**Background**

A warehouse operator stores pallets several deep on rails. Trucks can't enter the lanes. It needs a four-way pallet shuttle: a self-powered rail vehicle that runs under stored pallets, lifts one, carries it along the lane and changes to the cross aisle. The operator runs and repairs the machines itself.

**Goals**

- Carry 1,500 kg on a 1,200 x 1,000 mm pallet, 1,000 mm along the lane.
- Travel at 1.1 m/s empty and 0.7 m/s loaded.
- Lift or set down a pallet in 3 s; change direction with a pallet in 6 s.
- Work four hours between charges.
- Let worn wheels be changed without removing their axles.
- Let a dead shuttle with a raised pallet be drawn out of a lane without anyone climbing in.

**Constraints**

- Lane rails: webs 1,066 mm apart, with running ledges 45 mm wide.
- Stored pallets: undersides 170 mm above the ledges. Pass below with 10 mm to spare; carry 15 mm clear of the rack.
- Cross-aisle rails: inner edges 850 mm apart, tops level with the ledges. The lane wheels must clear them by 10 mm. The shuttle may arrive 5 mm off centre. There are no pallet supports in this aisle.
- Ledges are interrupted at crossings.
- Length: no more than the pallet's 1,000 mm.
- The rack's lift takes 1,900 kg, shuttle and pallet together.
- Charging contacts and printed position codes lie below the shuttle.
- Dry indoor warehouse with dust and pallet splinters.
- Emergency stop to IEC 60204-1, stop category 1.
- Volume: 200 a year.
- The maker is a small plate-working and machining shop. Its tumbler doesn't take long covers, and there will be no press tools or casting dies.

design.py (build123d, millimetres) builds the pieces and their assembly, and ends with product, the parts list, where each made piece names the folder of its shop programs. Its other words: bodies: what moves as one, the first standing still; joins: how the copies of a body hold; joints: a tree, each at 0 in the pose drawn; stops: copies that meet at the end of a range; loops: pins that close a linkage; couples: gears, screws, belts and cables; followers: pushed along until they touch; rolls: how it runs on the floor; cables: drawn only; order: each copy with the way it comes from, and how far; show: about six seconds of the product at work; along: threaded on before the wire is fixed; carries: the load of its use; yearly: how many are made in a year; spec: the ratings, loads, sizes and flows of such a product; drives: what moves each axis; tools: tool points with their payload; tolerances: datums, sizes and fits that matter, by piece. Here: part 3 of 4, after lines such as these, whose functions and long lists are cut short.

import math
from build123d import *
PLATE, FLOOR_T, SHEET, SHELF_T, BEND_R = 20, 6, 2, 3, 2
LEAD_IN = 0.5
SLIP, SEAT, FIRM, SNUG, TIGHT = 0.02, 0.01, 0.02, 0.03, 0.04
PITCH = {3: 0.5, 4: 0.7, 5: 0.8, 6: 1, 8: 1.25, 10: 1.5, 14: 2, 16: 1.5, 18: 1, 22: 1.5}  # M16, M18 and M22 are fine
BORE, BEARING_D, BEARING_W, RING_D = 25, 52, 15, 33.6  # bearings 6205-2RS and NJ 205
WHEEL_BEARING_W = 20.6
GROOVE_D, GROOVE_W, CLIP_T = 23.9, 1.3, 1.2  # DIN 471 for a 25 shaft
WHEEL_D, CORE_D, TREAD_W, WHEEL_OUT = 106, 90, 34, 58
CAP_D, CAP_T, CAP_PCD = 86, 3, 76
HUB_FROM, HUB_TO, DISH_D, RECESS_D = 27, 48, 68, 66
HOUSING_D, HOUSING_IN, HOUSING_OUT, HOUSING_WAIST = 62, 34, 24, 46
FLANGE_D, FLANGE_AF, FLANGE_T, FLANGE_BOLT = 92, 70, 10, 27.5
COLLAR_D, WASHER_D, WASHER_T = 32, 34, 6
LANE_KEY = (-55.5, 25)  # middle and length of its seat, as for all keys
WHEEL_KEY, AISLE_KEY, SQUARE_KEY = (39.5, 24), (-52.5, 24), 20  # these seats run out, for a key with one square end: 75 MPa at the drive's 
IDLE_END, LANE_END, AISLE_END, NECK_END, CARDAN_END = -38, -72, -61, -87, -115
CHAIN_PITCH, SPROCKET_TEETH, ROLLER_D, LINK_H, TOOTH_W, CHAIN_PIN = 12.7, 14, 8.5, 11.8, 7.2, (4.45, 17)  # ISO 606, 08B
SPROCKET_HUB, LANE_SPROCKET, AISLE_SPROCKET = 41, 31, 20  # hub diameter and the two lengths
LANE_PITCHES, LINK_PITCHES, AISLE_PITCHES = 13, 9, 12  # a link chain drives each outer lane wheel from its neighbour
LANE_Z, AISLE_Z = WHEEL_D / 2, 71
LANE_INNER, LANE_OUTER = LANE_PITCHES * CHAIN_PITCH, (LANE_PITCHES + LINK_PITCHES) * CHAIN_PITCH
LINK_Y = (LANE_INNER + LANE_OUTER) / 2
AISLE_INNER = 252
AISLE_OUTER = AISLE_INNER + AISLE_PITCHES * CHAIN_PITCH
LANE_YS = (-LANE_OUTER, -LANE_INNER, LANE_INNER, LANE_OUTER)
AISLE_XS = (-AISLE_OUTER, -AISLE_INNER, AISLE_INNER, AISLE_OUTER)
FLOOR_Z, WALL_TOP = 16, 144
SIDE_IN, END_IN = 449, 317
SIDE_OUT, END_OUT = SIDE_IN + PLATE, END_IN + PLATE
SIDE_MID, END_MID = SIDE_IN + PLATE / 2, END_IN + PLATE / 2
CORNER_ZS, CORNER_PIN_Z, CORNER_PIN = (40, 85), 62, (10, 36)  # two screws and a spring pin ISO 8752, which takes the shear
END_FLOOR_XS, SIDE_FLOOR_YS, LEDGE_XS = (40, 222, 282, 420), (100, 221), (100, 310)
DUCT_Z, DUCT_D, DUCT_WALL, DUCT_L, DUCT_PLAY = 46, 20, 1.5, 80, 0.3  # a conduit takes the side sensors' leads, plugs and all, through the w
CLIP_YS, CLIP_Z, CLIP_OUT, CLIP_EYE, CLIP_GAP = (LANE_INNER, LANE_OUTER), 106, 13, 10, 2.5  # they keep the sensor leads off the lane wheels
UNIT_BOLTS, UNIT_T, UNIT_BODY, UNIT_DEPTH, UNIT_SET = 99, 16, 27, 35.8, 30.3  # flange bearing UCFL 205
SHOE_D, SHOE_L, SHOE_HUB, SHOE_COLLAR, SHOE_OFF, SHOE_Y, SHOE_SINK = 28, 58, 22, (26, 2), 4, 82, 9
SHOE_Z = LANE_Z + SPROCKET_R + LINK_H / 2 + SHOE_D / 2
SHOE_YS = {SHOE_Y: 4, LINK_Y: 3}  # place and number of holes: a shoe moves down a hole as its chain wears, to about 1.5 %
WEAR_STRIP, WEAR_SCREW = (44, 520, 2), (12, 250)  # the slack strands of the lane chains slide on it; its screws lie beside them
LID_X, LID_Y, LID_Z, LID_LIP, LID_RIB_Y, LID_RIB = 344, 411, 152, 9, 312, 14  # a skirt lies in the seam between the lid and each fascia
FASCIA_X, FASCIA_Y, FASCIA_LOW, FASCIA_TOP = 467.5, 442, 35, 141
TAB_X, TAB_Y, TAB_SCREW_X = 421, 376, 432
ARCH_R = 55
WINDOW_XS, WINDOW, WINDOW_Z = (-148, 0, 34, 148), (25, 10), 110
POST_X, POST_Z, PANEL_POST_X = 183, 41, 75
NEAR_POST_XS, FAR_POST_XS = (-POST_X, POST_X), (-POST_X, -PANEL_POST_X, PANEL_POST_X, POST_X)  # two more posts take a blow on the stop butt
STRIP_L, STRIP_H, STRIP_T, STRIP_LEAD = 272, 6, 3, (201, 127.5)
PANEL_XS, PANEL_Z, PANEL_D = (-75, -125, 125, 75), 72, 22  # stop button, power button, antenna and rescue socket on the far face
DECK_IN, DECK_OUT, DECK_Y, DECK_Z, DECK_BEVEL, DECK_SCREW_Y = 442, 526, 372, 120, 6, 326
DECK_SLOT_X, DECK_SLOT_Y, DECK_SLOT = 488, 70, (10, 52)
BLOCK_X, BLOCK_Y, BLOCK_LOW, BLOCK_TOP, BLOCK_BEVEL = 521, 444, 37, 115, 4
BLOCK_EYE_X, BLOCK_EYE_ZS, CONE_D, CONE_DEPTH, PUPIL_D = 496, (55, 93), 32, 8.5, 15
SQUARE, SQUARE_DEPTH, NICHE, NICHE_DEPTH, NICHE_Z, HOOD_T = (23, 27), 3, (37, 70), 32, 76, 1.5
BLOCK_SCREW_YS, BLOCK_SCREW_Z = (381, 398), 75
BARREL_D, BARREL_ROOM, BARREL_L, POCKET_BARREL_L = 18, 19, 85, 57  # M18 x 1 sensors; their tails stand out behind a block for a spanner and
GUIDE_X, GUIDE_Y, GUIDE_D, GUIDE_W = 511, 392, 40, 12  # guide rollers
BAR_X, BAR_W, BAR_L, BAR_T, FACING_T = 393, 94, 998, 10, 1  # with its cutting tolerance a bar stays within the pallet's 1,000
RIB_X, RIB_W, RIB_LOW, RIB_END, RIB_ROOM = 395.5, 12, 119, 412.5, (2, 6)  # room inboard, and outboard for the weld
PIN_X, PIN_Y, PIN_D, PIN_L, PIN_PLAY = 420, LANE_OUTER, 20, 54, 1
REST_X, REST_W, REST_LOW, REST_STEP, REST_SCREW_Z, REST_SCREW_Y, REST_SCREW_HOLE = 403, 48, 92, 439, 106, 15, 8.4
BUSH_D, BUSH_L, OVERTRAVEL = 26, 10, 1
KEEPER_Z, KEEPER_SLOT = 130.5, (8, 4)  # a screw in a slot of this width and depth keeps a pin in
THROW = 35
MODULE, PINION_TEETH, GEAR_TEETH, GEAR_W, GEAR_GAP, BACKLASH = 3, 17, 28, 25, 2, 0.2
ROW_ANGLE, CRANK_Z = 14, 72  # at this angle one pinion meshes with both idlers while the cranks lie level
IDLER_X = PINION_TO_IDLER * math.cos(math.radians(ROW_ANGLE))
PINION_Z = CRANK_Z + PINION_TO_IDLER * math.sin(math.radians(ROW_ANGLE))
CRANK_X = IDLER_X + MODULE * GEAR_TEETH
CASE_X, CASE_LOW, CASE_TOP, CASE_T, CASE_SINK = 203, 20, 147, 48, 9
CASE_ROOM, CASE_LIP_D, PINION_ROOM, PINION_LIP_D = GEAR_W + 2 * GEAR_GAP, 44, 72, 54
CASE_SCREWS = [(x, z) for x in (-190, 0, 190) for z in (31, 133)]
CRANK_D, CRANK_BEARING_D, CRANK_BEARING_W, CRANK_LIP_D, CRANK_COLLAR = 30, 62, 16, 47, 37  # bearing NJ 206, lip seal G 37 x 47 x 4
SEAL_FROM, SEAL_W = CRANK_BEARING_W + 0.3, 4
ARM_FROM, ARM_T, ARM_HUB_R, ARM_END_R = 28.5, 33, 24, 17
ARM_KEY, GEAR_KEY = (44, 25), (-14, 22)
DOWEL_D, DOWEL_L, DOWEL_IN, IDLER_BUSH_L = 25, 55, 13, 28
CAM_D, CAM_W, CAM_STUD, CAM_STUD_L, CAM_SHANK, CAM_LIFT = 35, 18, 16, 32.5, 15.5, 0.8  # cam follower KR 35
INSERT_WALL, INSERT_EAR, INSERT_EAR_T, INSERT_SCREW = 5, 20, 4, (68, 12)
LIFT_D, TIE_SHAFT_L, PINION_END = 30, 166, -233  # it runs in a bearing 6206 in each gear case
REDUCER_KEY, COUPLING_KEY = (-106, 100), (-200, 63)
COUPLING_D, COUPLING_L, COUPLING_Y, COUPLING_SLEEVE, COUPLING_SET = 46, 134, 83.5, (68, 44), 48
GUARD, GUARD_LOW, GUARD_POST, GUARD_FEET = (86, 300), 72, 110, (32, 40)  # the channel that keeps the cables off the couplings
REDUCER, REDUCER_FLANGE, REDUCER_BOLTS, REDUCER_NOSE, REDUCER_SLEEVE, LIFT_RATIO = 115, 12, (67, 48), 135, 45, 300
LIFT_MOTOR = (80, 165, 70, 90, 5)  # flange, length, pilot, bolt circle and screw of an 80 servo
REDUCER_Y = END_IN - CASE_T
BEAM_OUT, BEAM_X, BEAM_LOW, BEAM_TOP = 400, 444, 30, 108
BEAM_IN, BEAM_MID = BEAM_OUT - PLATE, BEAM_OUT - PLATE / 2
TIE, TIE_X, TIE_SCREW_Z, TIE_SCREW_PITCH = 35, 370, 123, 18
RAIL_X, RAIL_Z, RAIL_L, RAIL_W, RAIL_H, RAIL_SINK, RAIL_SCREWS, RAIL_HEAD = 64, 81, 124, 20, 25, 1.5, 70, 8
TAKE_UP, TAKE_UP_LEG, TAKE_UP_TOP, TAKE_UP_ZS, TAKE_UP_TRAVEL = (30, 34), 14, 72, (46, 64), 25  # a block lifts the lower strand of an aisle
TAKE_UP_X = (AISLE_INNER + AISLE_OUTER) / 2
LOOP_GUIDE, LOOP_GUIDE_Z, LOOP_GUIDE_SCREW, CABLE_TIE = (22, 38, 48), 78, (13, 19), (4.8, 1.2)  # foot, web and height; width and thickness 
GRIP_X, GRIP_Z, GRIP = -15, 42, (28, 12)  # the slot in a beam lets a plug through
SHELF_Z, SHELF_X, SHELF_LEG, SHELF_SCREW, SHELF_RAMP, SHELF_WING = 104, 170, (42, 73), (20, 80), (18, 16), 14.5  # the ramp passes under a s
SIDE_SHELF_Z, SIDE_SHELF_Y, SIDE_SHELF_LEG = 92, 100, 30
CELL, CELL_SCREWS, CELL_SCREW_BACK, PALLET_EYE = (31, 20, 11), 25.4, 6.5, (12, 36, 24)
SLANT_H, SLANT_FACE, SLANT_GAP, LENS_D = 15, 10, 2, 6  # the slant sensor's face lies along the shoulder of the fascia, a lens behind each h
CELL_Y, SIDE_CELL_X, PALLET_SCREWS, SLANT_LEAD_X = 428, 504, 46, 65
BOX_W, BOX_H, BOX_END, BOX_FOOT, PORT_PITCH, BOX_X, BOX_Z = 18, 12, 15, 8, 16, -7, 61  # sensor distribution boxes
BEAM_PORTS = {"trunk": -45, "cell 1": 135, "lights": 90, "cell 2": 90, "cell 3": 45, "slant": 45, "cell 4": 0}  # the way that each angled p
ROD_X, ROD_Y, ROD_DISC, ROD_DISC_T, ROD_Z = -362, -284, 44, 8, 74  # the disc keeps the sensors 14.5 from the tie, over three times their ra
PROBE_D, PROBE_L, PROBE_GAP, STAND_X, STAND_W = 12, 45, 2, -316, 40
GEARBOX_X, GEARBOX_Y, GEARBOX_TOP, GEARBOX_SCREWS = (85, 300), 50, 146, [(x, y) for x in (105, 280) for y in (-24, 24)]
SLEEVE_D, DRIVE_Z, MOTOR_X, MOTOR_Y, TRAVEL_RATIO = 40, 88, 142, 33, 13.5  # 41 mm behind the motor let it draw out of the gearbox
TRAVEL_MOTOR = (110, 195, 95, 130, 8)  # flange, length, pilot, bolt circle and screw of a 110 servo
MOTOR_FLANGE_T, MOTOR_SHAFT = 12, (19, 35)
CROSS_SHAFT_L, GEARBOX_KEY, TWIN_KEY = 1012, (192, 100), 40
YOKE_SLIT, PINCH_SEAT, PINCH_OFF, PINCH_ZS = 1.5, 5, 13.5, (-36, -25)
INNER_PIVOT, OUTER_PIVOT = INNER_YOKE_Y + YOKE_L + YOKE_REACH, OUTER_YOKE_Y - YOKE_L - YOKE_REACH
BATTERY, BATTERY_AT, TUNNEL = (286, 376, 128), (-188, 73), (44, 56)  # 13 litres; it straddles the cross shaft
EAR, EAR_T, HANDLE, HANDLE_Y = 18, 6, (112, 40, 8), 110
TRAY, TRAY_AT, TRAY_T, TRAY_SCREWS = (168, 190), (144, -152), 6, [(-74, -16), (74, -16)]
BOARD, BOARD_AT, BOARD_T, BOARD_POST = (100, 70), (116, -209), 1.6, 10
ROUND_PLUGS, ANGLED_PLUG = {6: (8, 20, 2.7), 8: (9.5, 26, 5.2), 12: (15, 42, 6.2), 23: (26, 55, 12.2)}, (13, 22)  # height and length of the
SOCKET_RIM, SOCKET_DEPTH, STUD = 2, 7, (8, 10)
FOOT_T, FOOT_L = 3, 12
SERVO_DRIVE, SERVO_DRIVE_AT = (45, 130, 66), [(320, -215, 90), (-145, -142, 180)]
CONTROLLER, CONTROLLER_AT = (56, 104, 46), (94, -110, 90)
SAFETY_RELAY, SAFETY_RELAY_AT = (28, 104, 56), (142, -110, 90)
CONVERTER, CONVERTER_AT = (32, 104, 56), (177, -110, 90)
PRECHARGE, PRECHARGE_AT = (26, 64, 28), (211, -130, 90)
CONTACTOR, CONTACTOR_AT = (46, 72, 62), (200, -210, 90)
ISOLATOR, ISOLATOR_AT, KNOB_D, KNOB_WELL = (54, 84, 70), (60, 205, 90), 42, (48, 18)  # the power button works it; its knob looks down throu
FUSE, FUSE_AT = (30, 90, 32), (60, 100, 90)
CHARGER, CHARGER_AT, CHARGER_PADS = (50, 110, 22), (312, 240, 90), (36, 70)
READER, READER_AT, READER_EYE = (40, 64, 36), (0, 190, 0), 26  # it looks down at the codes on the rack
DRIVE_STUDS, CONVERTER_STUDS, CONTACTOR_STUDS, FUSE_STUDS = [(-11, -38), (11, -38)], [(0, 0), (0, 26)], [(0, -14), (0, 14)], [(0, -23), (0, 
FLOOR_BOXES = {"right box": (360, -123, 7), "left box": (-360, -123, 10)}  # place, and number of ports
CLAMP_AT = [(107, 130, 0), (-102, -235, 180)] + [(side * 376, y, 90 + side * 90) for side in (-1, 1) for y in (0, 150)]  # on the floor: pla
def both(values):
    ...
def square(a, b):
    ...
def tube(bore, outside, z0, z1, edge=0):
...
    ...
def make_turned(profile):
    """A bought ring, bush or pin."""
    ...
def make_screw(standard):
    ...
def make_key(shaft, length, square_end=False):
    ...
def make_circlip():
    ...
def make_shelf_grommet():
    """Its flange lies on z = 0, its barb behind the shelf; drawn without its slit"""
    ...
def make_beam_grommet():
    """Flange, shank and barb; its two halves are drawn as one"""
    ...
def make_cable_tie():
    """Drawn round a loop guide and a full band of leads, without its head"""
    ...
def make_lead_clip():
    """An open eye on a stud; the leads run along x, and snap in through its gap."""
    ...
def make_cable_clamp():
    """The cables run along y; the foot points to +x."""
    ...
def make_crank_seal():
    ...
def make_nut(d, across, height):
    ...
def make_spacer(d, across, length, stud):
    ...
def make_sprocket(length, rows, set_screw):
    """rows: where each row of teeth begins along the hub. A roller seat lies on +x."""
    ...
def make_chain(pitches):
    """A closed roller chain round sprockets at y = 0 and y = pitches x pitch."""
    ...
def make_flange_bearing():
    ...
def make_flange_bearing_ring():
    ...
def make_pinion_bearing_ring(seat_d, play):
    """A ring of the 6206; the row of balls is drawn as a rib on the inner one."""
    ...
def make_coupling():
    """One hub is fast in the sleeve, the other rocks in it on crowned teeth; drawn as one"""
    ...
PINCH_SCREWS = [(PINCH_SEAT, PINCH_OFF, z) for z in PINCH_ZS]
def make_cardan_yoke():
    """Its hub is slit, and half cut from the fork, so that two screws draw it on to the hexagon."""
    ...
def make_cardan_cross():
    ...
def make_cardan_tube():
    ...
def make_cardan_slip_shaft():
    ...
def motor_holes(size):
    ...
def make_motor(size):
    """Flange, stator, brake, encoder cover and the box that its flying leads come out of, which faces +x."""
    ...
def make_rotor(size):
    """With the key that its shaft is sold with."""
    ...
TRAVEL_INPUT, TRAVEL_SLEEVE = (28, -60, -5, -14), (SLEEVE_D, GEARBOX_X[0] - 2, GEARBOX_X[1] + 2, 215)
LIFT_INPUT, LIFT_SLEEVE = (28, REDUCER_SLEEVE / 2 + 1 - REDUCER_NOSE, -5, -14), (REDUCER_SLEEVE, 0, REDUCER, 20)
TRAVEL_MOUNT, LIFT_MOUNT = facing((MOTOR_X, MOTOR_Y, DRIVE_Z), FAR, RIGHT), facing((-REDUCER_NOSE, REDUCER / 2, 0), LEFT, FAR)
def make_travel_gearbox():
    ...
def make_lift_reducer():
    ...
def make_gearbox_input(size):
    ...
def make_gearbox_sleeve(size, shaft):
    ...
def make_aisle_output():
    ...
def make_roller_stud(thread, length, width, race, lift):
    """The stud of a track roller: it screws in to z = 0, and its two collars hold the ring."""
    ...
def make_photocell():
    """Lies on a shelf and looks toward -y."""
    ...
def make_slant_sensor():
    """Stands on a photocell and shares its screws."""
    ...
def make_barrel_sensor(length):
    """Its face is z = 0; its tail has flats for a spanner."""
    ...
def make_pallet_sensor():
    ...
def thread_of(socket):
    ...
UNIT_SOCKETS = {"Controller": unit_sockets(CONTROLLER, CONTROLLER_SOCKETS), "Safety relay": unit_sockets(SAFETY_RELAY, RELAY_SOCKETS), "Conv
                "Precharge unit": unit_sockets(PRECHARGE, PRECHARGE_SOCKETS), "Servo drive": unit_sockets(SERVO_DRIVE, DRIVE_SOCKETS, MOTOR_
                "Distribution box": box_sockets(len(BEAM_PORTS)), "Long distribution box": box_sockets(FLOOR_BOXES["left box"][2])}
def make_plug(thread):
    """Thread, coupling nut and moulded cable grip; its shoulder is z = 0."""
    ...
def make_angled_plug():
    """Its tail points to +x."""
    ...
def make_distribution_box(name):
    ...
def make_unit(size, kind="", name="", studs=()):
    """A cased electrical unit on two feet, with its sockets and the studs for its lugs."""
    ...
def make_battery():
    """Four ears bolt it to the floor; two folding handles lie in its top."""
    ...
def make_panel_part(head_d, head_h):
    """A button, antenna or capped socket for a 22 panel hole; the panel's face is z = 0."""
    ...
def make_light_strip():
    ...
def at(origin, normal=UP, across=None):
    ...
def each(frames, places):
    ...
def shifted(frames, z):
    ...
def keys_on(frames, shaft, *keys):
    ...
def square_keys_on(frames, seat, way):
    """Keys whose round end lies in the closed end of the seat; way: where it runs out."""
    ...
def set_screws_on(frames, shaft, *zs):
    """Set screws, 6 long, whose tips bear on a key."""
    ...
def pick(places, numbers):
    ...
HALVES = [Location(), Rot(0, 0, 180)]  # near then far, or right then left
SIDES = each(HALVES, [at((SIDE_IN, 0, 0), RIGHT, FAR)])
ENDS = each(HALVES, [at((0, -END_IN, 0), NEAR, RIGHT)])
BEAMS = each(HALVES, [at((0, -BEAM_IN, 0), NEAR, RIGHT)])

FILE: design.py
# Wheels 1 to 4 are on the right, 5 to 8 on the left, 9 to 12 near and 13 to 16 far.
HUBS = [at((s * SIDE_OUT, y, LANE_Z), (s, 0, 0)) for s in (1, -1) for y in LANE_YS] + [at((x, s * BEAM_OUT, AISLE_Z), (0, s, 0)) for s in (-1, 1) for x in AISLE_XS]
INNER_LANE, OUTER_LANE, IDLE, CARDAN_DRIVEN, CHAIN_DRIVEN = (2, 3, 6, 7), (1, 4, 5, 8), (9, 10, 13, 14), (11, 15), (12, 16)
AISLE_DRIVEN = (11, 12, 15, 16)
CRANKS = [at((x, s * END_IN, CRANK_Z), (0, s, 0), RIGHT) for s in (-1, 1) for x in both([CRANK_X])]
IDLERS = [at((x, s * END_IN, CRANK_Z), (0, s, 0), RIGHT) for s in (-1, 1) for x in both([IDLER_X])]
PINIONS = [at((0, s * END_IN, PINION_Z), (0, s, 0)) for s in (-1, 1)]
CAMS = each(CRANKS, [Pos(-THROW, 0, ARM_FROM + ARM_T)])
INSERTS = [at((x, s * BEAM_OUT, CRANK_Z), (0, s, 0), RIGHT if x < 0 else LEFT) for s in (-1, 1) for x in SLOT_XS]
RAILS = each(ENDS, [Pos(RAIL_X, RAIL_Z, PLATE - RAIL_SINK)])
SLIDERS = each(HALVES, [at((RAIL_X, -BEAM_IN, RAIL_Z), FAR, LEFT)])
TAKE_UPS = [at((TAKE_UP_X, s * BEAM_IN, 0), (0, -s, 0), (s, 0, 0)) for s in (-1, 1)]
TAKE_UP_SCREWS = each(TAKE_UPS, [at((0, z, -PLATE), DOWN) for z in TAKE_UP_ZS])
COUPLINGS = [at((0, y, PINION_Z), FAR) for y in both([COUPLING_Y])]
TIE_SHAFT, CROSS_SHAFT, AISLE_SHAFT = at((0, 0, PINION_Z), FAR), at((0, 0, LANE_Z), RIGHT), at((AISLE_INNER, 0, DRIVE_Z), FAR)
REDUCER_AT = Pos(0, -REDUCER_Y, PINION_Z)
LIFT_MOTOR_AT, TRAVEL_MOTOR_AT = REDUCER_AT * LIFT_MOUNT.location, TRAVEL_MOUNT.location
UNITS = each(HALVES, [at((SIDE_OUT, 0, LANE_Z), RIGHT)])
# Twin sprockets 1 and 2 are on the cross shaft, 3 to 6 on the inner lane wheels.
TWINS = [at((s * (SPROCKET_X - LANE_SPROCKET / 2), y, LANE_Z), (s, 0, 0)) for ys in ([0], both([LANE_INNER])) for s in (1, -1) for y in ys]
# The lane chains that run toward +y lie in the outer plane on the right and in the inner plane on the left; a link chain lies in the other plane.
LANE_ROWS = [(s * SPROCKET_X, way * (LANE_SPROCKET - TOOTH_W) / 2, way) for s in (1, -1) for way in (-1, 1)]
LANE_CHAINS = [at((x + u, 0, LANE_Z), (-way, 0, 0)) for x, u, way in LANE_ROWS]
LINK_CHAINS = [at((x - u, way * LANE_INNER, LANE_Z), (-way, 0, 0)) for x, u, way in LANE_ROWS]
LANE_SPROCKETS = [at((x - way * LANE_SPROCKET / 2, way * LANE_OUTER, LANE_Z), (way, 0, 0)) for x, _, way in LANE_ROWS]
AISLE_ROW = BEAM_OUT + AISLE_END + AISLE_SPROCKET  # a sprocket is set flush with the end of its seat, so its hub clears the end wall through the frame's end float
AISLE_SPROCKETS = [at((x, s * AISLE_ROW, AISLE_Z), (0, -s, 0)) for s in (-1, 1) for x in (AISLE_INNER, AISLE_OUTER)]
AISLE_CHAINS = [at((AISLE_INNER, s * (AISLE_ROW - TOOTH_W / 2), AISLE_Z), FAR) for s in (-1, 1)]
LANE_SET, AISLE_SET = 20, 14  # where the set screws sit along the sprockets' hubs
PIVOTS = [(Vector(AISLE_INNER, s * INNER_PIVOT, DRIVE_Z), Vector(AISLE_INNER, s * OUTER_PIVOT, AISLE_Z), s) for s in (-1, 1)]
YOKES = [at(p, (0, way * s, 0)) for a, b, s in PIVOTS for p, way in ((a, 1), (b, -1))]
CROSSES = [at(p, FAR) for a, b, _ in PIVOTS for p in (a, b)]
slanted = lambda a, b: Plane(a, x_dir=Vector(RIGHT).cross(a - b), z_dir=a - b).location
CORNER_PINS = each(SIDES, [Pos(y, CORNER_PIN_Z, PLATE) for y in both([END_MID])])  # drawn as fitted and without their slit
RESTS = each(HALVES, [Pos(0, y, 0) for y in (-PIN_Y, 0, PIN_Y)])
PINS = each(HALVES, [Pos(PIN_X, y, WALL_TOP) for y in both([PIN_Y])])
SHOES = each(HALVES, [at((SIDE_IN, s * y, SHOE_Z), LEFT, (0, 0, s)) for y in SHOE_YS for s in (-1, 1)])
BARS = each(HALVES, [Pos(BAR_X, 0, WALL_TOP)])
GUIDES = each(HALVES, [at((x, -GUIDE_Y, BLOCK_LOW), DOWN) for x in (GUIDE_X, -GUIDE_X)])
BARRELS = each(HALVES, [at((BLOCK_EYE_X, -y, z), NEAR) for y, z in zip(BARREL_YS, BLOCK_EYE_ZS)])
POCKET_BARRELS = each(HALVES, [at((-BLOCK_EYE_X, -BARREL_YS[2], BLOCK_EYE_ZS[1]), NEAR)])
BARREL_NUTS = each(HALVES, [at((side * BLOCK_EYE_X, -DECK_Y - 1, z), FAR) for side, z in zip((1, 1, -1), (*BLOCK_EYE_ZS, BLOCK_EYE_ZS[1]))])

PROBE_X = ROD_X + ROD_DISC / 2 + PROBE_GAP
POSTS = [half * at((x, -BEAM_OUT, POST_Z), NEAR) for half, xs in zip(HALVES, (NEAR_POST_XS, FAR_POST_XS)) for x in xs]
POST_L = FASCIA_Y - SHEET - BEAM_OUT
PANEL = [HALVES[1] * at((x, -FASCIA_Y, PANEL_Z), NEAR) for x in PANEL_XS]
BOXES = each(HALVES, [at((BOX_X, -BEAM_OUT, BOX_Z), NEAR, RIGHT)]) + [at((x, y, FLOOR_Z), UP, FAR) for x, y, _ in FLOOR_BOXES.values()]
WALL_GUIDES = each(ENDS, [Pos(LOOP_GUIDE_XS[0], LOOP_GUIDE_Z, PLATE)])
BEAM_GUIDES = each(BEAMS, [at((LOOP_GUIDE_XS[1], LOOP_GUIDE_Z, 0), DOWN, LEFT)])
TRAY_Z = FLOOR_Z + TRAY_T
TOP = WALL_TOP + BAR_T + FACING_T
standing = lambda spots, z, normal=UP: [at((x, y, z), normal) for x, y in spots]
turned = lambda z, x, y, way: Pos(x, y, z) * Rot(0, 0, way - 90)  # a unit on two feet
SLANT_HOLES = CELL_HOLES[4:6]
DRIVES = [turned(FLOOR_Z, *spot) for spot in SERVO_DRIVE_AT]
PLUGGED = {"controller": ("Controller", turned(TRAY_Z, *CONTROLLER_AT)), "relay": ("Safety relay", turned(TRAY_Z, *SAFETY_RELAY_AT)), "converter": ("Converter", turned(TRAY_Z, *CONVERTER_AT)),
           "precharge": ("Precharge unit", turned(TRAY_Z, *PRECHARGE_AT)), "drive 1": ("Servo drive", DRIVES[0]), "drive 2": ("Servo drive", DRIVES[1]),
           "right box": ("Distribution box", BOXES[2]), "left box": ("Long distribution box", BOXES[3])}
MOUTHS = {(unit, name): place * mouth.location for unit, (piece, place) in PLUGGED.items() for name, mouth in UNIT_SOCKETS[piece].items()}
STRAIGHT_PLUGS = {thread: [mouth for (_, name), mouth in MOUTHS.items() if thread_of(name) == thread] for thread in ROUND_PLUGS}
ANGLED_PLUGS = {name: mouth.location * Rot(0, 0, way) for (name, way), mouth in zip(BEAM_PORTS.items(), UNIT_SOCKETS["Distribution box"].values())}  # on a box

# Each kind of screw: its standard, and the places of its copies. Cap screws are grade 12.9, the others 8.8 or better;
# all but those of the covers go in with medium thread lock, as do the studs of the rollers and the signal rod.
SCREWS = {
    "Wheel cap screw": ("ISO10642 M3x8", each(HUBS, standing(CAP_SCREWS, WHEEL_OUT))),
    "Wheel bolt": ("ISO10642 M8x25", shifted(HUBS, HUB_TO + WASHER_T)),
    "Housing screw": ("ISO4762 M6x30", each(HUBS, standing(square(FLANGE_BOLT, FLANGE_BOLT), -PLATE, DOWN))),
    "Floor screw": ("ISO10642 M6x20", standing(FLOOR_SCREWS, FLOOR_Z - FLOOR_T, DOWN)),
    "Ledge screw": ("ISO10642 M6x20", each(HALVES, standing([(x, -END_MID) for x in both(LEDGE_XS)], WALL_TOP + FLOOR_T))),
    "Corner screw": ("ISO4762 M10x40", each(SIDES, standing([(y, z) for y in both([END_MID]) for z in CORNER_ZS], PLATE))),
    "Tie screw": ("ISO4762 M10x40", each(ENDS, standing(TIE_HOLES, BEAM_OUT - END_IN))),
    "Rest screw": ("ISO4762 M8x35", each(SIDES, [Pos(y + u, REST_SCREW_Z, PLATE + (0 if y else SHELF_T)) for y in (-PIN_Y, 0, PIN_Y) for u in both([REST_SCREW_Y])])),
    "Shoe screw": ("ISO4762 M6x60", each(SHOES, [Pos(0, SHOE_OFF, SHOE_L - SHOE_SINK)])),
    "Flange bearing screw": ("ISO4762 M14x35", each(UNITS, [Pos(0, y, UNIT_T) for y in both([UNIT_BOLTS / 2])])),
    "Case screw": ("ISO4762 M8x55", each(ENDS, standing(CASE_SCREWS, CASE_SINK - CASE_T, DOWN))),
    "Reducer screw": ("ISO4762 M10x25", each(ENDS[:1], standing(REDUCER_HOLES, -CASE_T - REDUCER_FLANGE, DOWN))),
    "Case plug": ("ISO4026 M10x10", each(ENDS[1:], standing(REDUCER_HOLES[::2], -CASE_T, DOWN))),  # they close the two threads that reach the grease
    "Travel motor screw": ("ISO4762 M8x25", each([TRAVEL_MOTOR_AT], standing(motor_holes(TRAVEL_MOTOR), MOTOR_FLANGE_T))),
    "Lift motor screw": ("ISO4762 M5x25", each([LIFT_MOTOR_AT], standing(motor_holes(LIFT_MOTOR), MOTOR_FLANGE_T))),
    "Rail screw": ("ISO4762 M6x30", each(RAILS, [Pos(0, y, RAIL_H - RAIL_HEAD) for y in both([RAIL_SCREWS / 2])])),
    "Guide shoe screw": ("ISO4762 M6x35", each(BEAMS, standing(SLIDER_HOLES, PLATE))),
    "Take-up screw": ("ISO4762 M8x35", shifted(TAKE_UP_SCREWS, 1.6)),
    "Insert screw": ("ISO4762 M6x16", each(INSERTS, [Pos(INSERT_SCREW[0], v, INSERT_EAR_T) for v in both([INSERT_SCREW[1]])])),
    "Block screw": ("ISO4762 M6x60", each(SIDES, standing([(y, BLOCK_SCREW_Z) for y in both(BLOCK_SCREW_YS)], BLOCK_X - SIDE_IN - 7))),
    "Bar screw": ("ISO10642 M8x20", shifted(PINS, BAR_T)),
    "Skirt screw": ("ISO10642 M3x8", each(HALVES, [at(p, NEAR) for p in SKIRT_SCREWS])),
    "Pinch screw": ("ISO4762 M4x16", each(YOKES, [at(p, RIGHT) for p in PINCH_SCREWS])),
    "Loop guide screw": ("ISO7380 M4x8", each(WALL_GUIDES + BEAM_GUIDES, [Pos(-LOOP_GUIDE_SCREW[0], y, SHEET) for y in both(LOOP_GUIDE_SCREW[1:])])),
    "Keeper screw": ("ISO7380 M4x12", each(PINS, [at((REST_STEP - PIN_X, 0, KEEPER_Z - WALL_TOP), RIGHT)])),
    "Lid screw": ("ISO10642 M3x8", standing(LID_SCREWS, LID_Z)),  # flush, so that a pallet meets no head
    "Fascia screw": ("ISO7380 M4x8", shifted(POSTS, POST_L + SHEET) + each(HALVES, standing([(x, -BEAM_MID) for x in both([TAB_SCREW_X])], FASCIA_TOP))),
    "Deck screw": ("ISO7380 M8x16", each(HALVES, standing([(SIDE_MID, y) for y in both([DECK_SCREW_Y])], DECK_Z))),
    "Shelf screw": ("ISO7380 M5x12", each(ENDS, standing([(x, SHELF_SCREW[1]) for x in both([SHELF_SCREW[0]])], BEAM_OUT - END_IN + SHELF_T))),
    "Foot screw": ("ISO7380 M5x8", standing(STAND_FEET + BRIDGE_FEET, FLOOR_Z + SHEET) + standing(GUARD_POSTS, FLOOR_Z + GUARD_POST + SHEET)),
    "Battery screw": ("ISO4762 M6x12", standing(BATTERY_FEET, FLOOR_Z + EAR_T)),
    "Wear strip screw": ("ISO7380 M4x8", standing(WEAR_SCREWS, FLOOR_Z + WEAR_STRIP[2])),
    "Clamp screw": ("ISO4762 M4x8", standing(CLAMP_FEET, FLOOR_Z + FOOT_T)),
    "Tray screw": ("ISO7380 M5x12", standing(TRAY_FEET, TRAY_Z)),
    "Sensor screw": ("ISO4762 M3x14", each(HALVES, standing([p for p in CELL_HOLES if p not in SLANT_HOLES], SHELF_Z + CELL[2])) + each(HALVES, standing(SIDE_CELL_HOLES, SIDE_SHELF_Z + CELL[2]))),
    "Slant sensor screw": ("ISO4762 M3x30", each(HALVES, standing(SLANT_HOLES, SHELF_Z + CELL[2] + SLANT_H))),
    "Unit screw": ("ISO4762 M4x8", each(BEAMS, standing(BEAM_BOX_FEET, PLATE + FOOT_T)) + standing(FLOOR_BOX_FEET + FLOOR_UNIT_FEET, FLOOR_Z + FOOT_T)),
    "Tray unit screw": ("ISO4762 M4x8", standing(TRAY_UNIT_FEET, TRAY_Z + FOOT_T)),
    "Board screw": ("ISO4762 M3x6", standing(BOARD_FEET, TRAY_Z + BOARD_POST + BOARD_T)),
    "Set screw": ("ISO4026 M6x6", set_screws_on(LANE_SPROCKETS, BORE, LANE_SET) + set_screws_on(TWINS, BORE, LANE_SPROCKET / 2) + set_screws_on(AISLE_SPROCKETS, BORE, AISLE_SET)
                  + set_screws_on(COUPLINGS, LIFT_D, *both([COUPLING_SET])) + each(UNITS, [at((BORE / 2 + 6, 0, UNIT_SET), RIGHT)])),
}
# The 6205-2RS: 1 to 16 inboard in the housings, 17 and 18 in the end walls.
BEARINGS = shifted(HUBS, -HOUSING_IN) + PINIONS
WHEEL_BEARINGS, CASE_BEARINGS, PINION_BEARINGS = shifted(HUBS, HOUSING_OUT - WHEEL_BEARING_W), shifted(CRANKS, CASE_BEARING), shifted(PINIONS, PINION_BEARING)
KEYS_20 = square_keys_on(HUBS, WHEEL_KEY, 1) + square_keys_on(pick(HUBS, AISLE_DRIVEN), AISLE_KEY, -1)
KEYS_25 = keys_on(HUBS[:8], BORE, LANE_KEY) + keys_on(CRANKS, CRANK_D, ARM_KEY)
KEYS_63 = keys_on(PINIONS, LIFT_D, COUPLING_KEY) + keys_on([TIE_SHAFT], LIFT_D, *TIE_KEYS)
KEYS_100 = keys_on(PINIONS[:1], LIFT_D, REDUCER_KEY) + keys_on([CROSS_SHAFT], BORE, GEARBOX_KEY)


def copies(piece, places):
    return [place * piece for place in places]


def screws(name):
    return copies(make_screw(SCREWS[name][0]), SCREWS[name][1])


if __name__ == "__main__":
    assembly = Compound(children=[
        Pos(0, 0, FLOOR_Z - FLOOR_T) * make_floor_plate(),  # Floor plate-1
        *copies(make_side_wall(), SIDES),  # Side wall
        *copies(make_end_wall(), ENDS),  # End wall
        *copies(make_turned(tube(6, CORNER_PIN[0] + TIGHT, -CORNER_PIN[1], 0, LEAD_IN)), CORNER_PINS),  # Corner pin
        *copies(make_lid_ledge(), each(HALVES[::-1], [Pos(0, 0, WALL_TOP)])),  # Lid ledge
        Location() * make_lid(),  # Lid-1
        HALVES[0] * make_near_fascia(),  # Near fascia-1
        HALVES[1] * make_far_fascia(),  # Far fascia-1
        *copies(make_side_cover(), HALVES),  # Side cover
        *copies(make_sensor_block(), HALVES),  # Sensor block
        *copies(make_reader_block(), HALVES),  # Reader block
        *copies(make_reader_hood(), each(HALVES, [at((-BLOCK_EYE_X, NICHE_DEPTH - BLOCK_Y, NICHE_Z), NEAR, RIGHT)])),  # Reader hood
        *copies(make_sensor_bezel(), each(HALVES, [at((BLOCK_EYE_X, SQUARE_DEPTH - BLOCK_Y, BLOCK_EYE_ZS[0] + 1), NEAR, RIGHT)])),  # Sensor bezel
        *copies(make_bar(), BARS),  # Bar
        *copies(make_bar_rib(), each(HALVES, [Pos(RIB_X, 0, WALL_TOP)])),  # Bar rib
        *copies(make_skirt(), HALVES),  # Skirt
        *copies(make_grip_facing(), shifted(BARS, BAR_T)),  # Grip facing
        *copies(make_guide_pin(), PINS),  # Guide pin
        *copies(make_rest_block(), RESTS),  # Rest block
        *copies(make_turned(tube(PIN_D + SLIP, BUSH_D + TIGHT, 0, BUSH_L, 0.3)), shifted(PINS, -BUSH_L)),  # Guide bush
        *copies(make_bearing_housing(), HUBS),  # Bearing housing
        *copies(make_turned(tube(BORE, RING_D, 0, BEARING_W, 0.3)), BEARINGS),  # Bearing inner ring
        *copies(make_turned(tube(RING_D + 0.1, BEARING_D, 0, BEARING_W, 0.3)), BEARINGS),  # Bearing outer ring
        *copies(make_turned(tube(BORE, RING_D, 0, WHEEL_BEARING_W, 0.3)), WHEEL_BEARINGS),  # Wheel bearing inner ring
        *copies(make_turned(tube(RING_D + 0.1, BEARING_D, 0, WHEEL_BEARING_W, 0.3)), WHEEL_BEARINGS),  # Wheel bearing outer ring
        *copies(make_idle_axle(), pick(HUBS, IDLE)),  # Idle axle
        *copies(make_lane_axle(), HUBS[:8]),  # Lane axle
        *copies(make_cardan_axle(), pick(HUBS, CARDAN_DRIVEN)),  # Cardan axle
        *copies(make_aisle_axle(), pick(HUBS, CHAIN_DRIVEN)),  # Aisle axle
        *copies(make_circlip(), shifted(HUBS, -HOUSING_IN - CLIP_T)),  # Circlip
        *copies(make_lane_wheel_core(), HUBS[:8]),  # Lane wheel core
        *copies(make_aisle_wheel_core(), HUBS[8:]),  # Aisle wheel core
        *copies(make_tread(), HUBS[:8]),  # Tread
        *copies(make_aisle_tread(), HUBS[8:]),  # Aisle tread
        *copies(make_wheel_washer(), shifted(HUBS, HUB_TO)),  # Wheel washer
        *copies(make_wheel_cap(), shifted(HUBS, WHEEL_OUT - CAP_T)),  # Wheel cap
        *copies(make_key(BORE, SQUARE_KEY, square_end=True), KEYS_20),  # Key 20
        *copies(make_key(CRANK_D, GEAR_KEY[1]), keys_on(CRANKS, CRANK_D, GEAR_KEY)),  # Key 22
        *copies(make_key(BORE, LANE_KEY[1]), KEYS_25),  # Key 25
        *copies(make_key(LIFT_D, COUPLING_KEY[1]), KEYS_63),  # Key 63
        *copies(make_key(BORE, TWIN_KEY), keys_on([CROSS_SHAFT], BORE, *CROSS_KEYS[:2])),  # Key 40
        *copies(make_key(LIFT_D, REDUCER_KEY[1]), KEYS_100),  # Key 100
        *copies(make_roller_stud(8, 12, GUIDE_W, 12, 3), GUIDES),  # Guide roller stud
        *copies(make_turned(tube(12.05, GUIDE_D, 3, 3 + GUIDE_W, 0.5)), GUIDES),  # Guide roller
        Location() * make_travel_gearbox(),  # Travel gearbox-1
        TRAVEL_MOTOR_AT * make_gearbox_input(TRAVEL_INPUT),  # Travel gearbox input-1
        CROSS_SHAFT * make_gearbox_sleeve(TRAVEL_SLEEVE, BORE),  # Travel gearbox sleeve-1
        AISLE_SHAFT * make_aisle_output(),  # Travel gearbox aisle shaft-1
        TRAVEL_MOTOR_AT * make_motor(TRAVEL_MOTOR),  # Travel motor-1
        TRAVEL_MOTOR_AT * make_rotor(TRAVEL_MOTOR),  # Travel rotor-1
        CROSS_SHAFT * make_cross_shaft(),  # Cross shaft-1
        *copies(make_flange_bearing(), UNITS),  # Flange bearing
        *copies(make_flange_bearing_ring(), UNITS),  # Flange bearing ring
        *copies(make_sprocket(LANE_SPROCKET, (0, LANE_SPROCKET - TOOTH_W), LANE_SPROCKET / 2), TWINS),  # Twin sprocket
        *copies(make_sprocket(LANE_SPROCKET, (0,), LANE_SET), LANE_SPROCKETS),  # Lane sprocket
        *copies(make_sprocket(AISLE_SPROCKET, (0,), AISLE_SET), AISLE_SPROCKETS),  # Aisle sprocket
        *copies(make_chain(LANE_PITCHES), LANE_CHAINS),  # Lane chain
        *copies(make_chain(LINK_PITCHES), LINK_CHAINS),  # Link chain
        *copies(make_chain(AISLE_PITCHES), AISLE_CHAINS),  # Aisle chain
        *copies(make_tensioner_hub(), SHOES),  # Tensioner hub
        *copies(make_tensioner_shoe(), SHOES),  # Tensioner shoe
        *copies(make_wear_strip(), each(HALVES, [Pos(SPROCKET_X, 0, FLOOR_Z)])),  # Wear strip
        *copies(make_chain_take_up(), TAKE_UPS),  # Chain take-up
        *copies(make_turned(tube(8.4, 16, 0, 1.6)), TAKE_UP_SCREWS),  # Take-up washer
        *copies(make_conduit(), each(SIDES, [Pos(y, DUCT_Z, PLATE) for y in both([LINK_Y])])),  # Conduit
        *copies(make_beam_grommet(), each(BEAMS, [Pos(GRIP_X, GRIP_Z, PLATE)])),  # Beam grommet
        *copies(make_loop_guide(), WALL_GUIDES + BEAM_GUIDES),  # Loop guide
        *copies(make_cable_tie(), WALL_GUIDES + BEAM_GUIDES),  # Cable tie
        *copies(make_shelf_grommet(), each(HALVES, [Pos(SLANT_LEAD_X, -CELL_Y, SHELF_Z)])),  # Shelf grommet
        *copies(make_cable_clamp(), [Pos(x, y, FLOOR_Z) * Rot(0, 0, way) for x, y, way in CLAMP_AT]),  # Cable clamp
        *copies(make_lead_clip(), each(SIDES, [Pos(y, CLIP_Z, PLATE) for y in both(CLIP_YS)])),  # Lead clip
        *copies(make_cardan_yoke(), YOKES),  # Cardan yoke
        *copies(make_cardan_cross(), CROSSES),  # Cardan cross
        *copies(make_cardan_tube(), [slanted(a, b) for a, b, _ in PIVOTS]),  # Cardan tube
        *copies(make_cardan_slip_shaft(), [slanted(b, a) for a, b, _ in PIVOTS]),  # Cardan slip shaft
        Location() * make_cardan_guard(),  # Cardan guard-1
        REDUCER_AT * make_lift_reducer(),  # Lift reducer-1
        LIFT_MOTOR_AT * make_gearbox_input(LIFT_INPUT),  # Lift reducer input-1
        REDUCER_AT * at((0, 0, 0), FAR) * make_gearbox_sleeve(LIFT_SLEEVE, LIFT_D),  # Lift reducer sleeve-1
        LIFT_MOTOR_AT * make_motor(LIFT_MOTOR),  # Lift motor-1
        LIFT_MOTOR_AT * make_rotor(LIFT_MOTOR),  # Lift rotor-1
        *copies(make_gear_case(), ENDS),  # Gear case
        *copies(make_pinion_shaft(), PINIONS),  # Pinion shaft
        TIE_SHAFT * make_tie_shaft(),  # Tie shaft-1
        *copies(make_coupling(), COUPLINGS),  # Coupling
        Location() * make_shaft_guard(),  # Shaft guard-1
        *copies(make_spacer(5, 8, GUARD_POST, FLOOR_T), standing(GUARD_POSTS, FLOOR_Z)),  # Guard post
        *copies(make_turned(tube(0, DOWEL_D + SEAT, DOWEL_IN - DOWEL_L, DOWEL_IN, 1)), IDLERS),  # Idler pin
        *copies(make_turned(tube(DOWEL_D + 0.08, CRANK_D, 0, IDLER_BUSH_L, 0.3)), shifted(IDLERS, -(CASE_ROOM + IDLER_BUSH_L) / 2)),  # Idler bush
        *copies(make_idler_gear(), each(IDLERS, [Rot(0, 0, 180 / GEAR_TEETH)])),  # Idler gear
        *copies(make_crank_gear(), CRANKS),  # Crank gear
        *copies(make_crank_shaft(), CRANKS),  # Crank shaft
        *copies(make_turned(tube(CRANK_D, 45, 0, CRANK_BEARING_W, 0.6)), CRANKS),  # Crank bearing inner ring
        *copies(make_turned(tube(45.06, CRANK_BEARING_D, 0, CRANK_BEARING_W, 0.6)), CRANKS),  # Crank bearing outer ring
        *copies(make_turned(tube(BORE, 37, 0, BEARING_W, 0.6)), CASE_BEARINGS),  # Case bearing inner ring
        *copies(make_turned(tube(37.06, BEARING_D, 0, BEARING_W, 0.6)), CASE_BEARINGS),  # Case bearing outer ring
        *copies(make_pinion_bearing_ring(LIFT_D, 0), PINION_BEARINGS),  # Pinion bearing inner ring
        *copies(make_pinion_bearing_ring(CRANK_BEARING_D, 0.05), PINION_BEARINGS),  # Pinion bearing outer ring
        *copies(make_crank_seal(), shifted(CRANKS, SEAL_FROM)),  # Crank seal
        *copies(make_crank_arm(), shifted(CRANKS, ARM_FROM)),  # Crank arm
        *copies(make_roller_stud(CAM_STUD, CAM_STUD_L, CAM_W, 22, CAM_LIFT), CAMS),  # Cam follower stud
        *copies(make_turned(tube(22.05, CAM_D, CAM_LIFT, CAM_LIFT + CAM_W, 0.5)), CAMS),  # Cam follower roller
        *copies(make_beam(), BEAMS),  # Beam
        *copies(make_slot_insert(), INSERTS),  # Slot insert
        *copies(make_tie(), [Pos(x, 0, WALL_TOP) for x in (TIE_X, -TIE_X)]),  # Tie
        *copies(make_guide_bar(), RAILS),  # Guide bar
        *copies(make_guide_shoe(), SLIDERS),  # Guide shoe

        Pos(ROD_X, ROD_Y, WALL_TOP - TIE) * make_signal_rod(),  # Signal rod-1
        Pos(STAND_X, ROD_Y, FLOOR_Z) * make_sensor_stand(),  # Sensor stand-1
        *copies(make_turned(tube(0, PROBE_D, -PROBE_L, 0, 0.5)), [at((PROBE_X, ROD_Y, z), LEFT) for z in PROBE_ZS]),  # Height sensor
        *copies(make_nut(PROBE_D, 17, 4), [at((x, ROD_Y, z), RIGHT) for x in (STAND_X - 4, STAND_X + SHEET) for z in PROBE_ZS]),  # Sensor nut
        *copies(make_sensor_shelf(), HALVES),  # Sensor shelf
        *copies(make_side_shelf(), HALVES),  # Side shelf
        *copies(make_photocell(), each(HALVES, [Pos(x, -CELL_Y, SHELF_Z) for x in WINDOW_XS]) + each(HALVES, [at((SIDE_CELL_X, 0, SIDE_SHELF_Z), UP, FAR)])),  # Photocell
        *copies(make_slant_sensor(), each(HALVES, [Pos(WINDOW_XS[2], -CELL_Y, SHELF_Z + CELL[2])])),  # Slant sensor
        *copies(make_pallet_sensor(), each(HALVES, [Pos(DECK_SLOT_X, y, SIDE_SHELF_Z) for y in both([DECK_SLOT_Y])])),  # Pallet sensor
        *copies(make_barrel_sensor(BARREL_L), BARRELS),  # Corner sensor
        *copies(make_barrel_sensor(POCKET_BARREL_L), POCKET_BARRELS),  # Pocket sensor
        *copies(make_nut(BARREL_D, 24, 4), BARREL_NUTS),  # Corner sensor nut
        *copies(make_distribution_box("Distribution box"), BOXES[:3]),  # Distribution box
        BOXES[3] * make_distribution_box("Long distribution box"),  # Long distribution box-1
        *copies(make_spacer(4, 7, POST_L, 8), POSTS),  # Fascia post
        *copies(make_light_strip(), each(HALVES, [Pos(x, -FASCIA_Y, AISLE_Z + ARCH_R) for x in both([FASCIA_X - STRIP_L / 2])])),  # Light strip
        PANEL[0] * make_panel_part(40, 28),  # Stop button-1
        PANEL[1] * make_panel_part(26, 5),  # Power button-1
        PANEL[2] * make_panel_part(44, 14),  # Antenna-1
        PANEL[3] * make_panel_part(28, 8),  # Rescue socket-1
        *copies(make_nut(PANEL_D, 27, 5), shifted(PANEL, -SHEET - 5)),  # Panel nut
        Pos(*BATTERY_AT, FLOOR_Z) * make_battery(),  # Battery-1
        *copies(make_unit(SERVO_DRIVE, "finned", "Servo drive", DRIVE_STUDS), DRIVES),  # Servo drive
        turned(FLOOR_Z, *ISOLATOR_AT) * make_unit(ISOLATOR, "knob"),  # Isolator-1
        turned(FLOOR_Z, *FUSE_AT) * make_unit(FUSE, studs=FUSE_STUDS),  # Main fuse-1
        turned(FLOOR_Z, *CHARGER_AT) * make_unit(CHARGER, "pads"),  # Charging contacts-1
        turned(FLOOR_Z, *READER_AT) * make_unit(READER, "lens"),  # Code reader-1
        Pos(*TRAY_AT, FLOOR_Z) * make_electrics_tray(),  # Electrics tray-1
        turned(TRAY_Z, *CONTROLLER_AT) * make_unit(CONTROLLER, name="Controller"),  # Controller-1
        turned(TRAY_Z, *SAFETY_RELAY_AT) * make_unit(SAFETY_RELAY, name="Safety relay"),  # Safety relay-1
        turned(TRAY_Z, *CONVERTER_AT) * make_unit(CONVERTER, "finned", "Converter", CONVERTER_STUDS),  # Converter-1
        turned(TRAY_Z, *PRECHARGE_AT) * make_unit(PRECHARGE, name="Precharge unit"),  # Precharge unit-1
        turned(TRAY_Z, *CONTACTOR_AT) * make_unit(CONTACTOR, studs=CONTACTOR_STUDS),  # Contactor-1
        *copies(make_plug(6), STRAIGHT_PLUGS[6]),  # Antenna plug
        *copies(make_plug(8), STRAIGHT_PLUGS[8]),  # Plug
        *copies(make_plug(12), STRAIGHT_PLUGS[12]),  # Encoder plug
        *copies(make_plug(23), STRAIGHT_PLUGS[23]),  # Motor plug
        *copies(make_angled_plug(), each(BOXES[:2], ANGLED_PLUGS.values())),  # Angled plug
        *copies(make_spacer(3, 5.5, BOARD_POST, 5), standing(BOARD_FEET, TRAY_Z)),  # Board post
        Pos(*BOARD_AT, TRAY_Z + BOARD_POST) * make_interface_board(),  # Interface board-1
        *screws("Wheel cap screw"),  # Wheel cap screw
        *screws("Wheel bolt"),  # Wheel bolt
        *screws("Housing screw"),  # Housing screw
        *screws("Floor screw"),  # Floor screw
        *screws("Ledge screw"),  # Ledge screw
        *screws("Corner screw"),  # Corner screw
        *screws("Tie screw"),  # Tie screw
        *screws("Rest screw"),  # Rest screw
        *screws("Shoe screw"),  # Shoe screw
        *screws("Flange bearing screw"),  # Flange bearing screw
        *screws("Case screw"),  # Case screw
        *screws("Reducer screw"),  # Reducer screw
        *screws("Case plug"),  # Case plug
        *screws("Travel motor screw"),  # Travel motor screw
        *screws("Lift motor screw"),  # Lift motor screw
        *screws("Rail screw"),  # Rail screw
        *screws("Guide shoe screw"),  # Guide shoe screw
        *screws("Take-up screw"),  # Take-up screw
        *screws("Insert screw"),  # Insert screw
        *screws("Block screw"),  # Block screw
        *screws("Bar screw"),  # Bar screw
        *screws("Skirt screw"),  # Skirt screw
        *screws("Pinch screw"),  # Pinch screw
        *screws("Loop guide screw"),  # Loop guide screw
        *screws("Keeper screw"),  # Keeper screw
        *screws("Lid screw"),  # Lid screw
        *screws("Fascia screw"),  # Fascia screw
        *screws("Deck screw"),  # Deck screw
        *screws("Shelf screw"),  # Shelf screw
        *screws("Foot screw"),  # Foot screw
        *screws("Battery screw"),  # Battery screw
        *screws("Wear strip screw"),  # Wear strip screw
        *screws("Clamp screw"),  # Clamp screw
        *screws("Tray screw"),  # Tray screw
        *screws("Sensor screw"),  # Sensor screw
        *screws("Slant sensor screw"),  # Slant sensor screw
        *screws("Unit screw"),  # Unit screw
        *screws("Tray unit screw"),  # Tray unit screw
        *screws("Board screw"),  # Board screw
        *screws("Set screw"),  # Set screw
    ])


# ======== The product
def some(piece, *numbers):
    return [f"{piece}-{n}" for n in numbers]


def share(piece, part, count):
    """The part-th run of so many copies."""
    return some(piece, *range((part - 1) * count + 1, part * count + 1))


def every(screw):
    return share(screw, 1, len(SCREWS[screw][1]))


def rings(*numbers, kind="Bearing"):
    return some(f"{kind} inner ring", *numbers) + some(f"{kind} outer ring", *numbers)


def put(names, way, travel=70):
    return {"put": [names] if isinstance(names, str) else list(names), "from": list(way), "travel": travel}


def back(way):
    return tuple(-v for v in way)


WHEELS, FOUR, TENSIONERS = range(1, 17), range(1, 5), range(1, len(SHOES) + 1)
AXLES = {w: f"{name}-{k + 1}" for name, group in (("Idle axle", IDLE), ("Lane axle", range(1, 9)), ("Cardan axle", CARDAN_DRIVEN), ("Aisle axle", CHAIN_DRIVEN)) for k, w in enumerate(group)}
CORES = {w: f"Lane wheel core-{w}" if w <= 8 else f"Aisle wheel core-{w - 8}" for w in WHEELS}
TREADS = {w: f"Tread-{w}" if w <= 8 else f"Aisle tread-{w - 8}" for w in WHEELS}
WHEEL_NAMES = {w: f"lane wheel {w}" if w <= 8 else f"aisle wheel {w - 8}" for w in WHEELS}
END_NAMES, END_WAYS = {1: "near", 2: "far"}, {1: NEAR, 2: FAR}
SIDE_NAMES, SIDE_WAYS = {1: "right", 2: "left"}, {1: RIGHT, 2: LEFT}
CARDAN = {e: [f"Cardan yoke-{2 * e - 1}", f"Cardan cross-{2 * e - 1}", f"Cardan tube-{e}", f"Cardan slip shaft-{e}", f"Cardan cross-{2 * e}", f"Cardan yoke-{2 * e}"] for e in (1, 2)}
POST_NUMBERS = {1: (1, 2), 2: (3, 4, 5, 6)}
LIFT_SWING = 90 * GEAR_TEETH / PINION_TEETH

made = lambda name, material, finish, **more: (name, {"folder": name.lower().replace(" ", "_").replace("-", "_"), "material": material, "finish": finish, **more})
bought = lambda name, what, finish, grams, **more: (name, {"bought": what, "finish": finish, "grams": grams, **more})
female = lambda d, start, way, depth, pitch=None: {"male": False, "d": d, "pitch": pitch or PITCH[d], "from": list(start), "to": list(Vector(start) + Vector(way) * depth)}
male = lambda d, z0, z1, pitch=None: {"male": True, "d": d, "pitch": pitch or PITCH[d], "from": [0, 0, z0], "to": [0, 0, z1]}
over_key = lambda outside, *zs, shaft=BORE: [female(6, (outside / 2, 0, z), LEFT, outside / 2 - shaft / 2) for z in zs]
socket_threads = lambda unit: [female(thread_of(name), mouth.origin, -mouth.z_dir, SOCKET_DEPTH, 1) for name, mouth in UNIT_SOCKETS[unit].items()]
motor_threads = lambda plane, size: [female(size[4], plane.from_local_coords(p), -plane.z_dir, 16) for p in motor_holes(size)]
FREE_CUTTING, BRONZE, ACETAL, URETHANE = "free-cutting steel 11SMnPb30", "phosphor bronze", "acetal (POM)", "rubber PU"
ORANGE, DARK, S355, S235, DC01, ALUMINIUM = "#f8761e paint", "blackened steel", "structural steel S355", "mild steel S235", "steel DC01", "aluminium 6061-T6"
C45, ALLOY, CASE_STEEL = "steel C45", "alloy steel 42CrMo4", "case-hardening steel 16MnCr5"
TRAVEL_GEARBOX, LIFT_REDUCER = "cross-output bevel gearbox 13.5:1, 200 N m, hollow shaft 25, cross shaft with 19 hexagon ends", "right-angle planetary reducer 300:1, 115 frame, 350 N m rated, 560 peak, hollow shaft 30"
TRAVEL_SERVO, LIFT_SERVO = "servo motor 48 V 1.5 kW 3000 rpm, 110 frame, with encoder and 24 V brake", "servo motor 48 V 750 W 3000 rpm, 80 frame, with encoder and 24 V brake"
CARDAN_SHAFT, GUIDE_ROLLER, CAM_FOLLOWER = "telescopic cardan shaft DIN 808, 36 across, with clamp hubs for a 19 hexagon", "polyurethane track roller 40 x 12 on an M8 stud", "cam follower KR 35"
PINION_BALL_BEARING, ROLLER_BEARING, BEARING_UNIT = "sealed ball bearing 6206-2RS, 30 x 62 x 16", "cylindrical roller bearing NJ 206, 30 x 62 x 16", "flange bearing unit UCFL 205"
WHEEL_BEARING, CASE_ROLLER_BEARING = "sealed double-row ball bearing 3205-2RS, 25 x 52 x 20.6", "cylindrical roller bearing NJ 205, 25 x 52 x 15"
key = lambda length, form="A": bought(f"Key {length}", f"parallel key DIN 6885 {form} 8 x 7 x {length}", "steel", round(0.4 * length))
round_plug = lambda name, what, thread, grams: bought(name, what, "black plastic", grams, threads=[male(thread, 0, 1 - SOCKET_DEPTH, 1)])
wired = lambda name, what, finish, grams: bought(name, what, finish, grams, threads=socket_threads(name))

pieces = dict([
    made("Floor plate", S235, "dark grey paint"), made("Side wall", S355, "dark grey paint"), made("End wall", S355, "dark grey paint"), made("Lid ledge", S235, "zinc steel"),
    made("Lid", DC01, ORANGE), made("Near fascia", DC01, ORANGE), made("Far fascia", DC01, ORANGE), made("Side cover", DC01, ORANGE),
    made("Sensor block", ALUMINIUM, ORANGE), made("Reader block", ALUMINIUM, ORANGE), made("Reader hood", "PA12", "light grey plastic"), made("Sensor bezel", S235, DARK),
    made("Bar", S355, "zinc steel"), made("Bar rib", S355, "zinc steel"), made("Skirt", DC01, ORANGE), made("Grip facing", "rubber NBR", "#353333 rubber"), made("Guide pin", C45, DARK), made("Rest block", ALUMINIUM, "aluminium"),
    made("Bearing housing", C45, DARK), made("Idle axle", ALLOY, "steel"), made("Lane axle", ALLOY, "steel"), made("Cardan axle", ALLOY, "steel"), made("Aisle axle", ALLOY, "steel"),
    made("Lane wheel core", C45, "steel"), made("Aisle wheel core", C45, "steel"), made("Wheel cap", S235, DARK), made("Wheel washer", C45, "zinc steel"),
    made("Tread", URETHANE, "#b8402e plastic"), made("Aisle tread", URETHANE, "#b8402e plastic"),  # polyurethane rubber of 95 Shore A, cured hot on the knurled, grooved and phosphated core
    made("Cross shaft", C45, "steel"), made("Tie shaft", C45, "steel"), made("Tensioner hub", FREE_CUTTING, DARK), made("Tensioner shoe", ACETAL, "white plastic"),
    made("Wear strip", ACETAL, "white plastic"), made("Chain take-up", BRONZE, "bronze"), ("Take-up washer", {"bought": "ISO7089 M8"}),
    made("Gear case", ALUMINIUM, "aluminium"), made("Pinion shaft", CASE_STEEL, "steel"), made("Idler gear", CASE_STEEL, "steel"), made("Crank gear", CASE_STEEL, "steel"),
    made("Crank shaft", ALLOY, "steel"), made("Crank arm", ALLOY, DARK), made("Beam", S355, DARK), made("Slot insert", CASE_STEEL, "steel"), made("Tie", S355, DARK),
    made("Guide bar", C45, "steel"), made("Guide shoe", BRONZE, "bronze"), made("Signal rod", FREE_CUTTING, "zinc steel", threads=[male(8, 2.5, 12)]),
    made("Sensor stand", DC01, "zinc steel"), made("Sensor shelf", DC01, "zinc steel"), made("Side shelf", DC01, "zinc steel"), made("Shaft guard", DC01, "zinc steel"),
    made("Cardan guard", DC01, "zinc steel"), made("Loop guide", DC01, "zinc steel"), made("Conduit", "PVC", "grey plastic"),
    made("Electrics tray", "aluminium 5052-H32", "aluminium"), made("Interface board", "FR4", "green plastic"),
    ("Bearing inner ring", {"bought": "BEARING 6205"}), ("Bearing outer ring", {"bought": "BEARING 6205"}),  # sealed, 2RS
    bought("Wheel bearing inner ring", WHEEL_BEARING, "steel", 65), bought("Wheel bearing outer ring", WHEEL_BEARING, "steel", 115),
    bought("Case bearing inner ring", CASE_ROLLER_BEARING, "steel", 60), bought("Case bearing outer ring", CASE_ROLLER_BEARING, "steel", 80),
    bought("Pinion bearing inner ring", PINION_BALL_BEARING, "steel", 70), bought("Pinion bearing outer ring", PINION_BALL_BEARING, "steel", 130),
    bought("Crank seal", "radial lip seal with steel insert G 37 x 47 x 4", "black rubber", 4, material="rubber NBR"), bought("Corner pin", "slotted spring pin ISO 8752 10 x 36", DARK, 14, material="spring steel"),
    bought("Crank bearing inner ring", ROLLER_BEARING, "steel", 90), bought("Crank bearing outer ring", ROLLER_BEARING, "steel", 120),
    bought("Guide bush", "sintered bronze bush 20 x 26 x 10", "bronze", 15, material="sintered bronze"), bought("Idler bush", "bronze bush 25 x 30 x 28", "bronze", 50, material="phosphor bronze"),
    bought("Idler pin", "hardened and ground dowel pin ISO 8735 25 m6 x 55", "steel", 210), bought("Circlip", "retaining clip (circlip) DIN 471 25 x 1.2", DARK, 2, material="spring steel", flexible=True),
    bought("Beam grommet", "split strain-relief grommet 28 x 12 for five cables, for a 20 mm wall", "black rubber", 7, material="rubber"), bought("Cable tie", "cable tie 4.8 x 100", "black plastic", 0.5, material="PA6", flexible=True),
    bought("Shelf grommet", "slit cable grommet 4 x 8 for 3 mm sheet", "black rubber", 0.3, material="rubber"), bought("Cable clamp", "flat cable clamp, opening 22 x 6.4", "black plastic", 2, material="PA6"),
    bought("Lead clip", "open cable clip 10 on an M4 stud", "black plastic", 2, material="PA6", threads=[male(4, 0, -8)]),
    key(SQUARE_KEY, "AB"), *[key(length) for length in (22, 25, 40, 63, 100)],
    bought("Guide roller stud", GUIDE_ROLLER, "steel", 25, threads=[male(8, 0, -12)]), bought("Guide roller", GUIDE_ROLLER, "#b8402e plastic", 55),
    bought("Cam follower stud", CAM_FOLLOWER, "steel", 100, threads=[male(CAM_STUD, -CAM_SHANK, -CAM_STUD_L)]), bought("Cam follower roller", CAM_FOLLOWER, "steel", 70),
    bought("Travel gearbox", TRAVEL_GEARBOX, "grey paint", 11500, threads=motor_threads(TRAVEL_MOUNT, TRAVEL_MOTOR) + [female(6, (x, y, FLOOR_Z), UP, 16) for x, y in GEARBOX_SCREWS]),
    bought("Travel gearbox input", TRAVEL_GEARBOX, "steel", 200), bought("Travel gearbox sleeve", TRAVEL_GEARBOX, "steel", 1400), bought("Travel gearbox aisle shaft", TRAVEL_GEARBOX, "steel", 800),
    bought("Travel motor", TRAVEL_SERVO, "black paint", 5400), bought("Travel rotor", TRAVEL_SERVO, "steel", 1800),
    bought("Lift reducer", LIFT_REDUCER, "grey paint", 9800, threads=motor_threads(LIFT_MOUNT, LIFT_MOTOR)), bought("Lift reducer input", LIFT_REDUCER, "steel", 450), bought("Lift reducer sleeve", LIFT_REDUCER, "steel", 800),
    bought("Lift motor", LIFT_SERVO, "black paint", 2700), bought("Lift rotor", LIFT_SERVO, "steel", 800),
    bought("Flange bearing", BEARING_UNIT, "dark green paint", 500), bought("Flange bearing ring", BEARING_UNIT, "steel", 120, threads=over_key(RING_D, UNIT_SET)),
    bought("Twin sprocket", "sprocket for two 08B chains, 14 teeth, bore 25", "steel", 300, threads=over_key(SPROCKET_HUB, LANE_SPROCKET / 2)),
    bought("Lane sprocket", "sprocket 08B, 14 teeth, bore 25, 31 long", "steel", 250, threads=over_key(SPROCKET_HUB, LANE_SET)),
    bought("Aisle sprocket", "sprocket 08B, 14 teeth, bore 25, 20 long", "steel", 190, threads=over_key(SPROCKET_HUB, AISLE_SET)),
    bought("Lane chain", "roller chain 08B, 40 links", DARK, 350), bought("Link chain", "roller chain 08B, 32 links", DARK, 280), bought("Aisle chain", "roller chain 08B, 38 links", DARK, 335),
    bought("Cardan yoke", CARDAN_SHAFT, "steel", 190, threads=[female(4, (-YOKE_SLIT / 2, y, z), LEFT, 11) for _, y, z in PINCH_SCREWS]),
    bought("Cardan cross", CARDAN_SHAFT, "steel", 35), bought("Cardan tube", CARDAN_SHAFT, "steel", 540), bought("Cardan slip shaft", CARDAN_SHAFT, "steel", 320),
    bought("Coupling", "flex-rigid curved-tooth gear coupling, 600 N m, bores 30, 68 x 134, keyed", DARK, 1600, threads=over_key(COUPLING_D, *both([COUPLING_SET]), shaft=LIFT_D)),
    bought("Height sensor", "inductive sensor M12 x 1, 4 mm range, 24 V", "nickel", 25, threads=[male(PROBE_D, 0, -PROBE_L, 1)]), bought("Sensor nut", "sensor lock nut M12 x 1", "nickel", 4, threads=[female(PROBE_D, (0, 0, 0), UP, 4, 1)]),
    bought("Photocell", "photoelectric sensor 24 V, 31 x 20 x 11", "#3a1418 plastic", 20), bought("Slant sensor", "slanted photoelectric pallet sensor 24 V", "#3a1418 plastic", 25),
    bought("Pallet sensor", "photoelectric pallet sensor 24 V", "black plastic", 30), bought("Corner sensor nut", "sensor lock nut M18 x 1", "nickel", 7, threads=[female(BARREL_D, (0, 0, 0), UP, 4)]),
    *[bought(name, f"laser sensor M18 x 1, {length} long, 24 V", "dark grey plastic", length, threads=[male(BARREL_D, 0, -length)]) for name, length in (("Corner sensor", BARREL_L), ("Pocket sensor", POCKET_BARREL_L))],
    wired("Distribution box", "sensor distribution box, 7 x M8 with its bus port, 24 V", "black plastic", 60), wired("Long distribution box", "sensor distribution box, 10 x M8 with its bus port, 24 V", "black plastic", 80),
    round_plug("Plug", "straight cable plug M8", 8, 5), round_plug("Angled plug", "angled cable plug M8", 8, 6), round_plug("Encoder plug", "straight cable plug M12", 12, 20),
    round_plug("Motor plug", "straight power plug M23 with six 28 A contacts, two to a phase", 23, 80), round_plug("Antenna plug", "coaxial cable plug RP-SMA", 6, 4),
    bought("Fascia post", "hexagon spacer M4 x 40, male and female", "zinc steel", 13, threads=[male(4, 0, -8), female(4, (0, 0, POST_L), DOWN, 9)]),
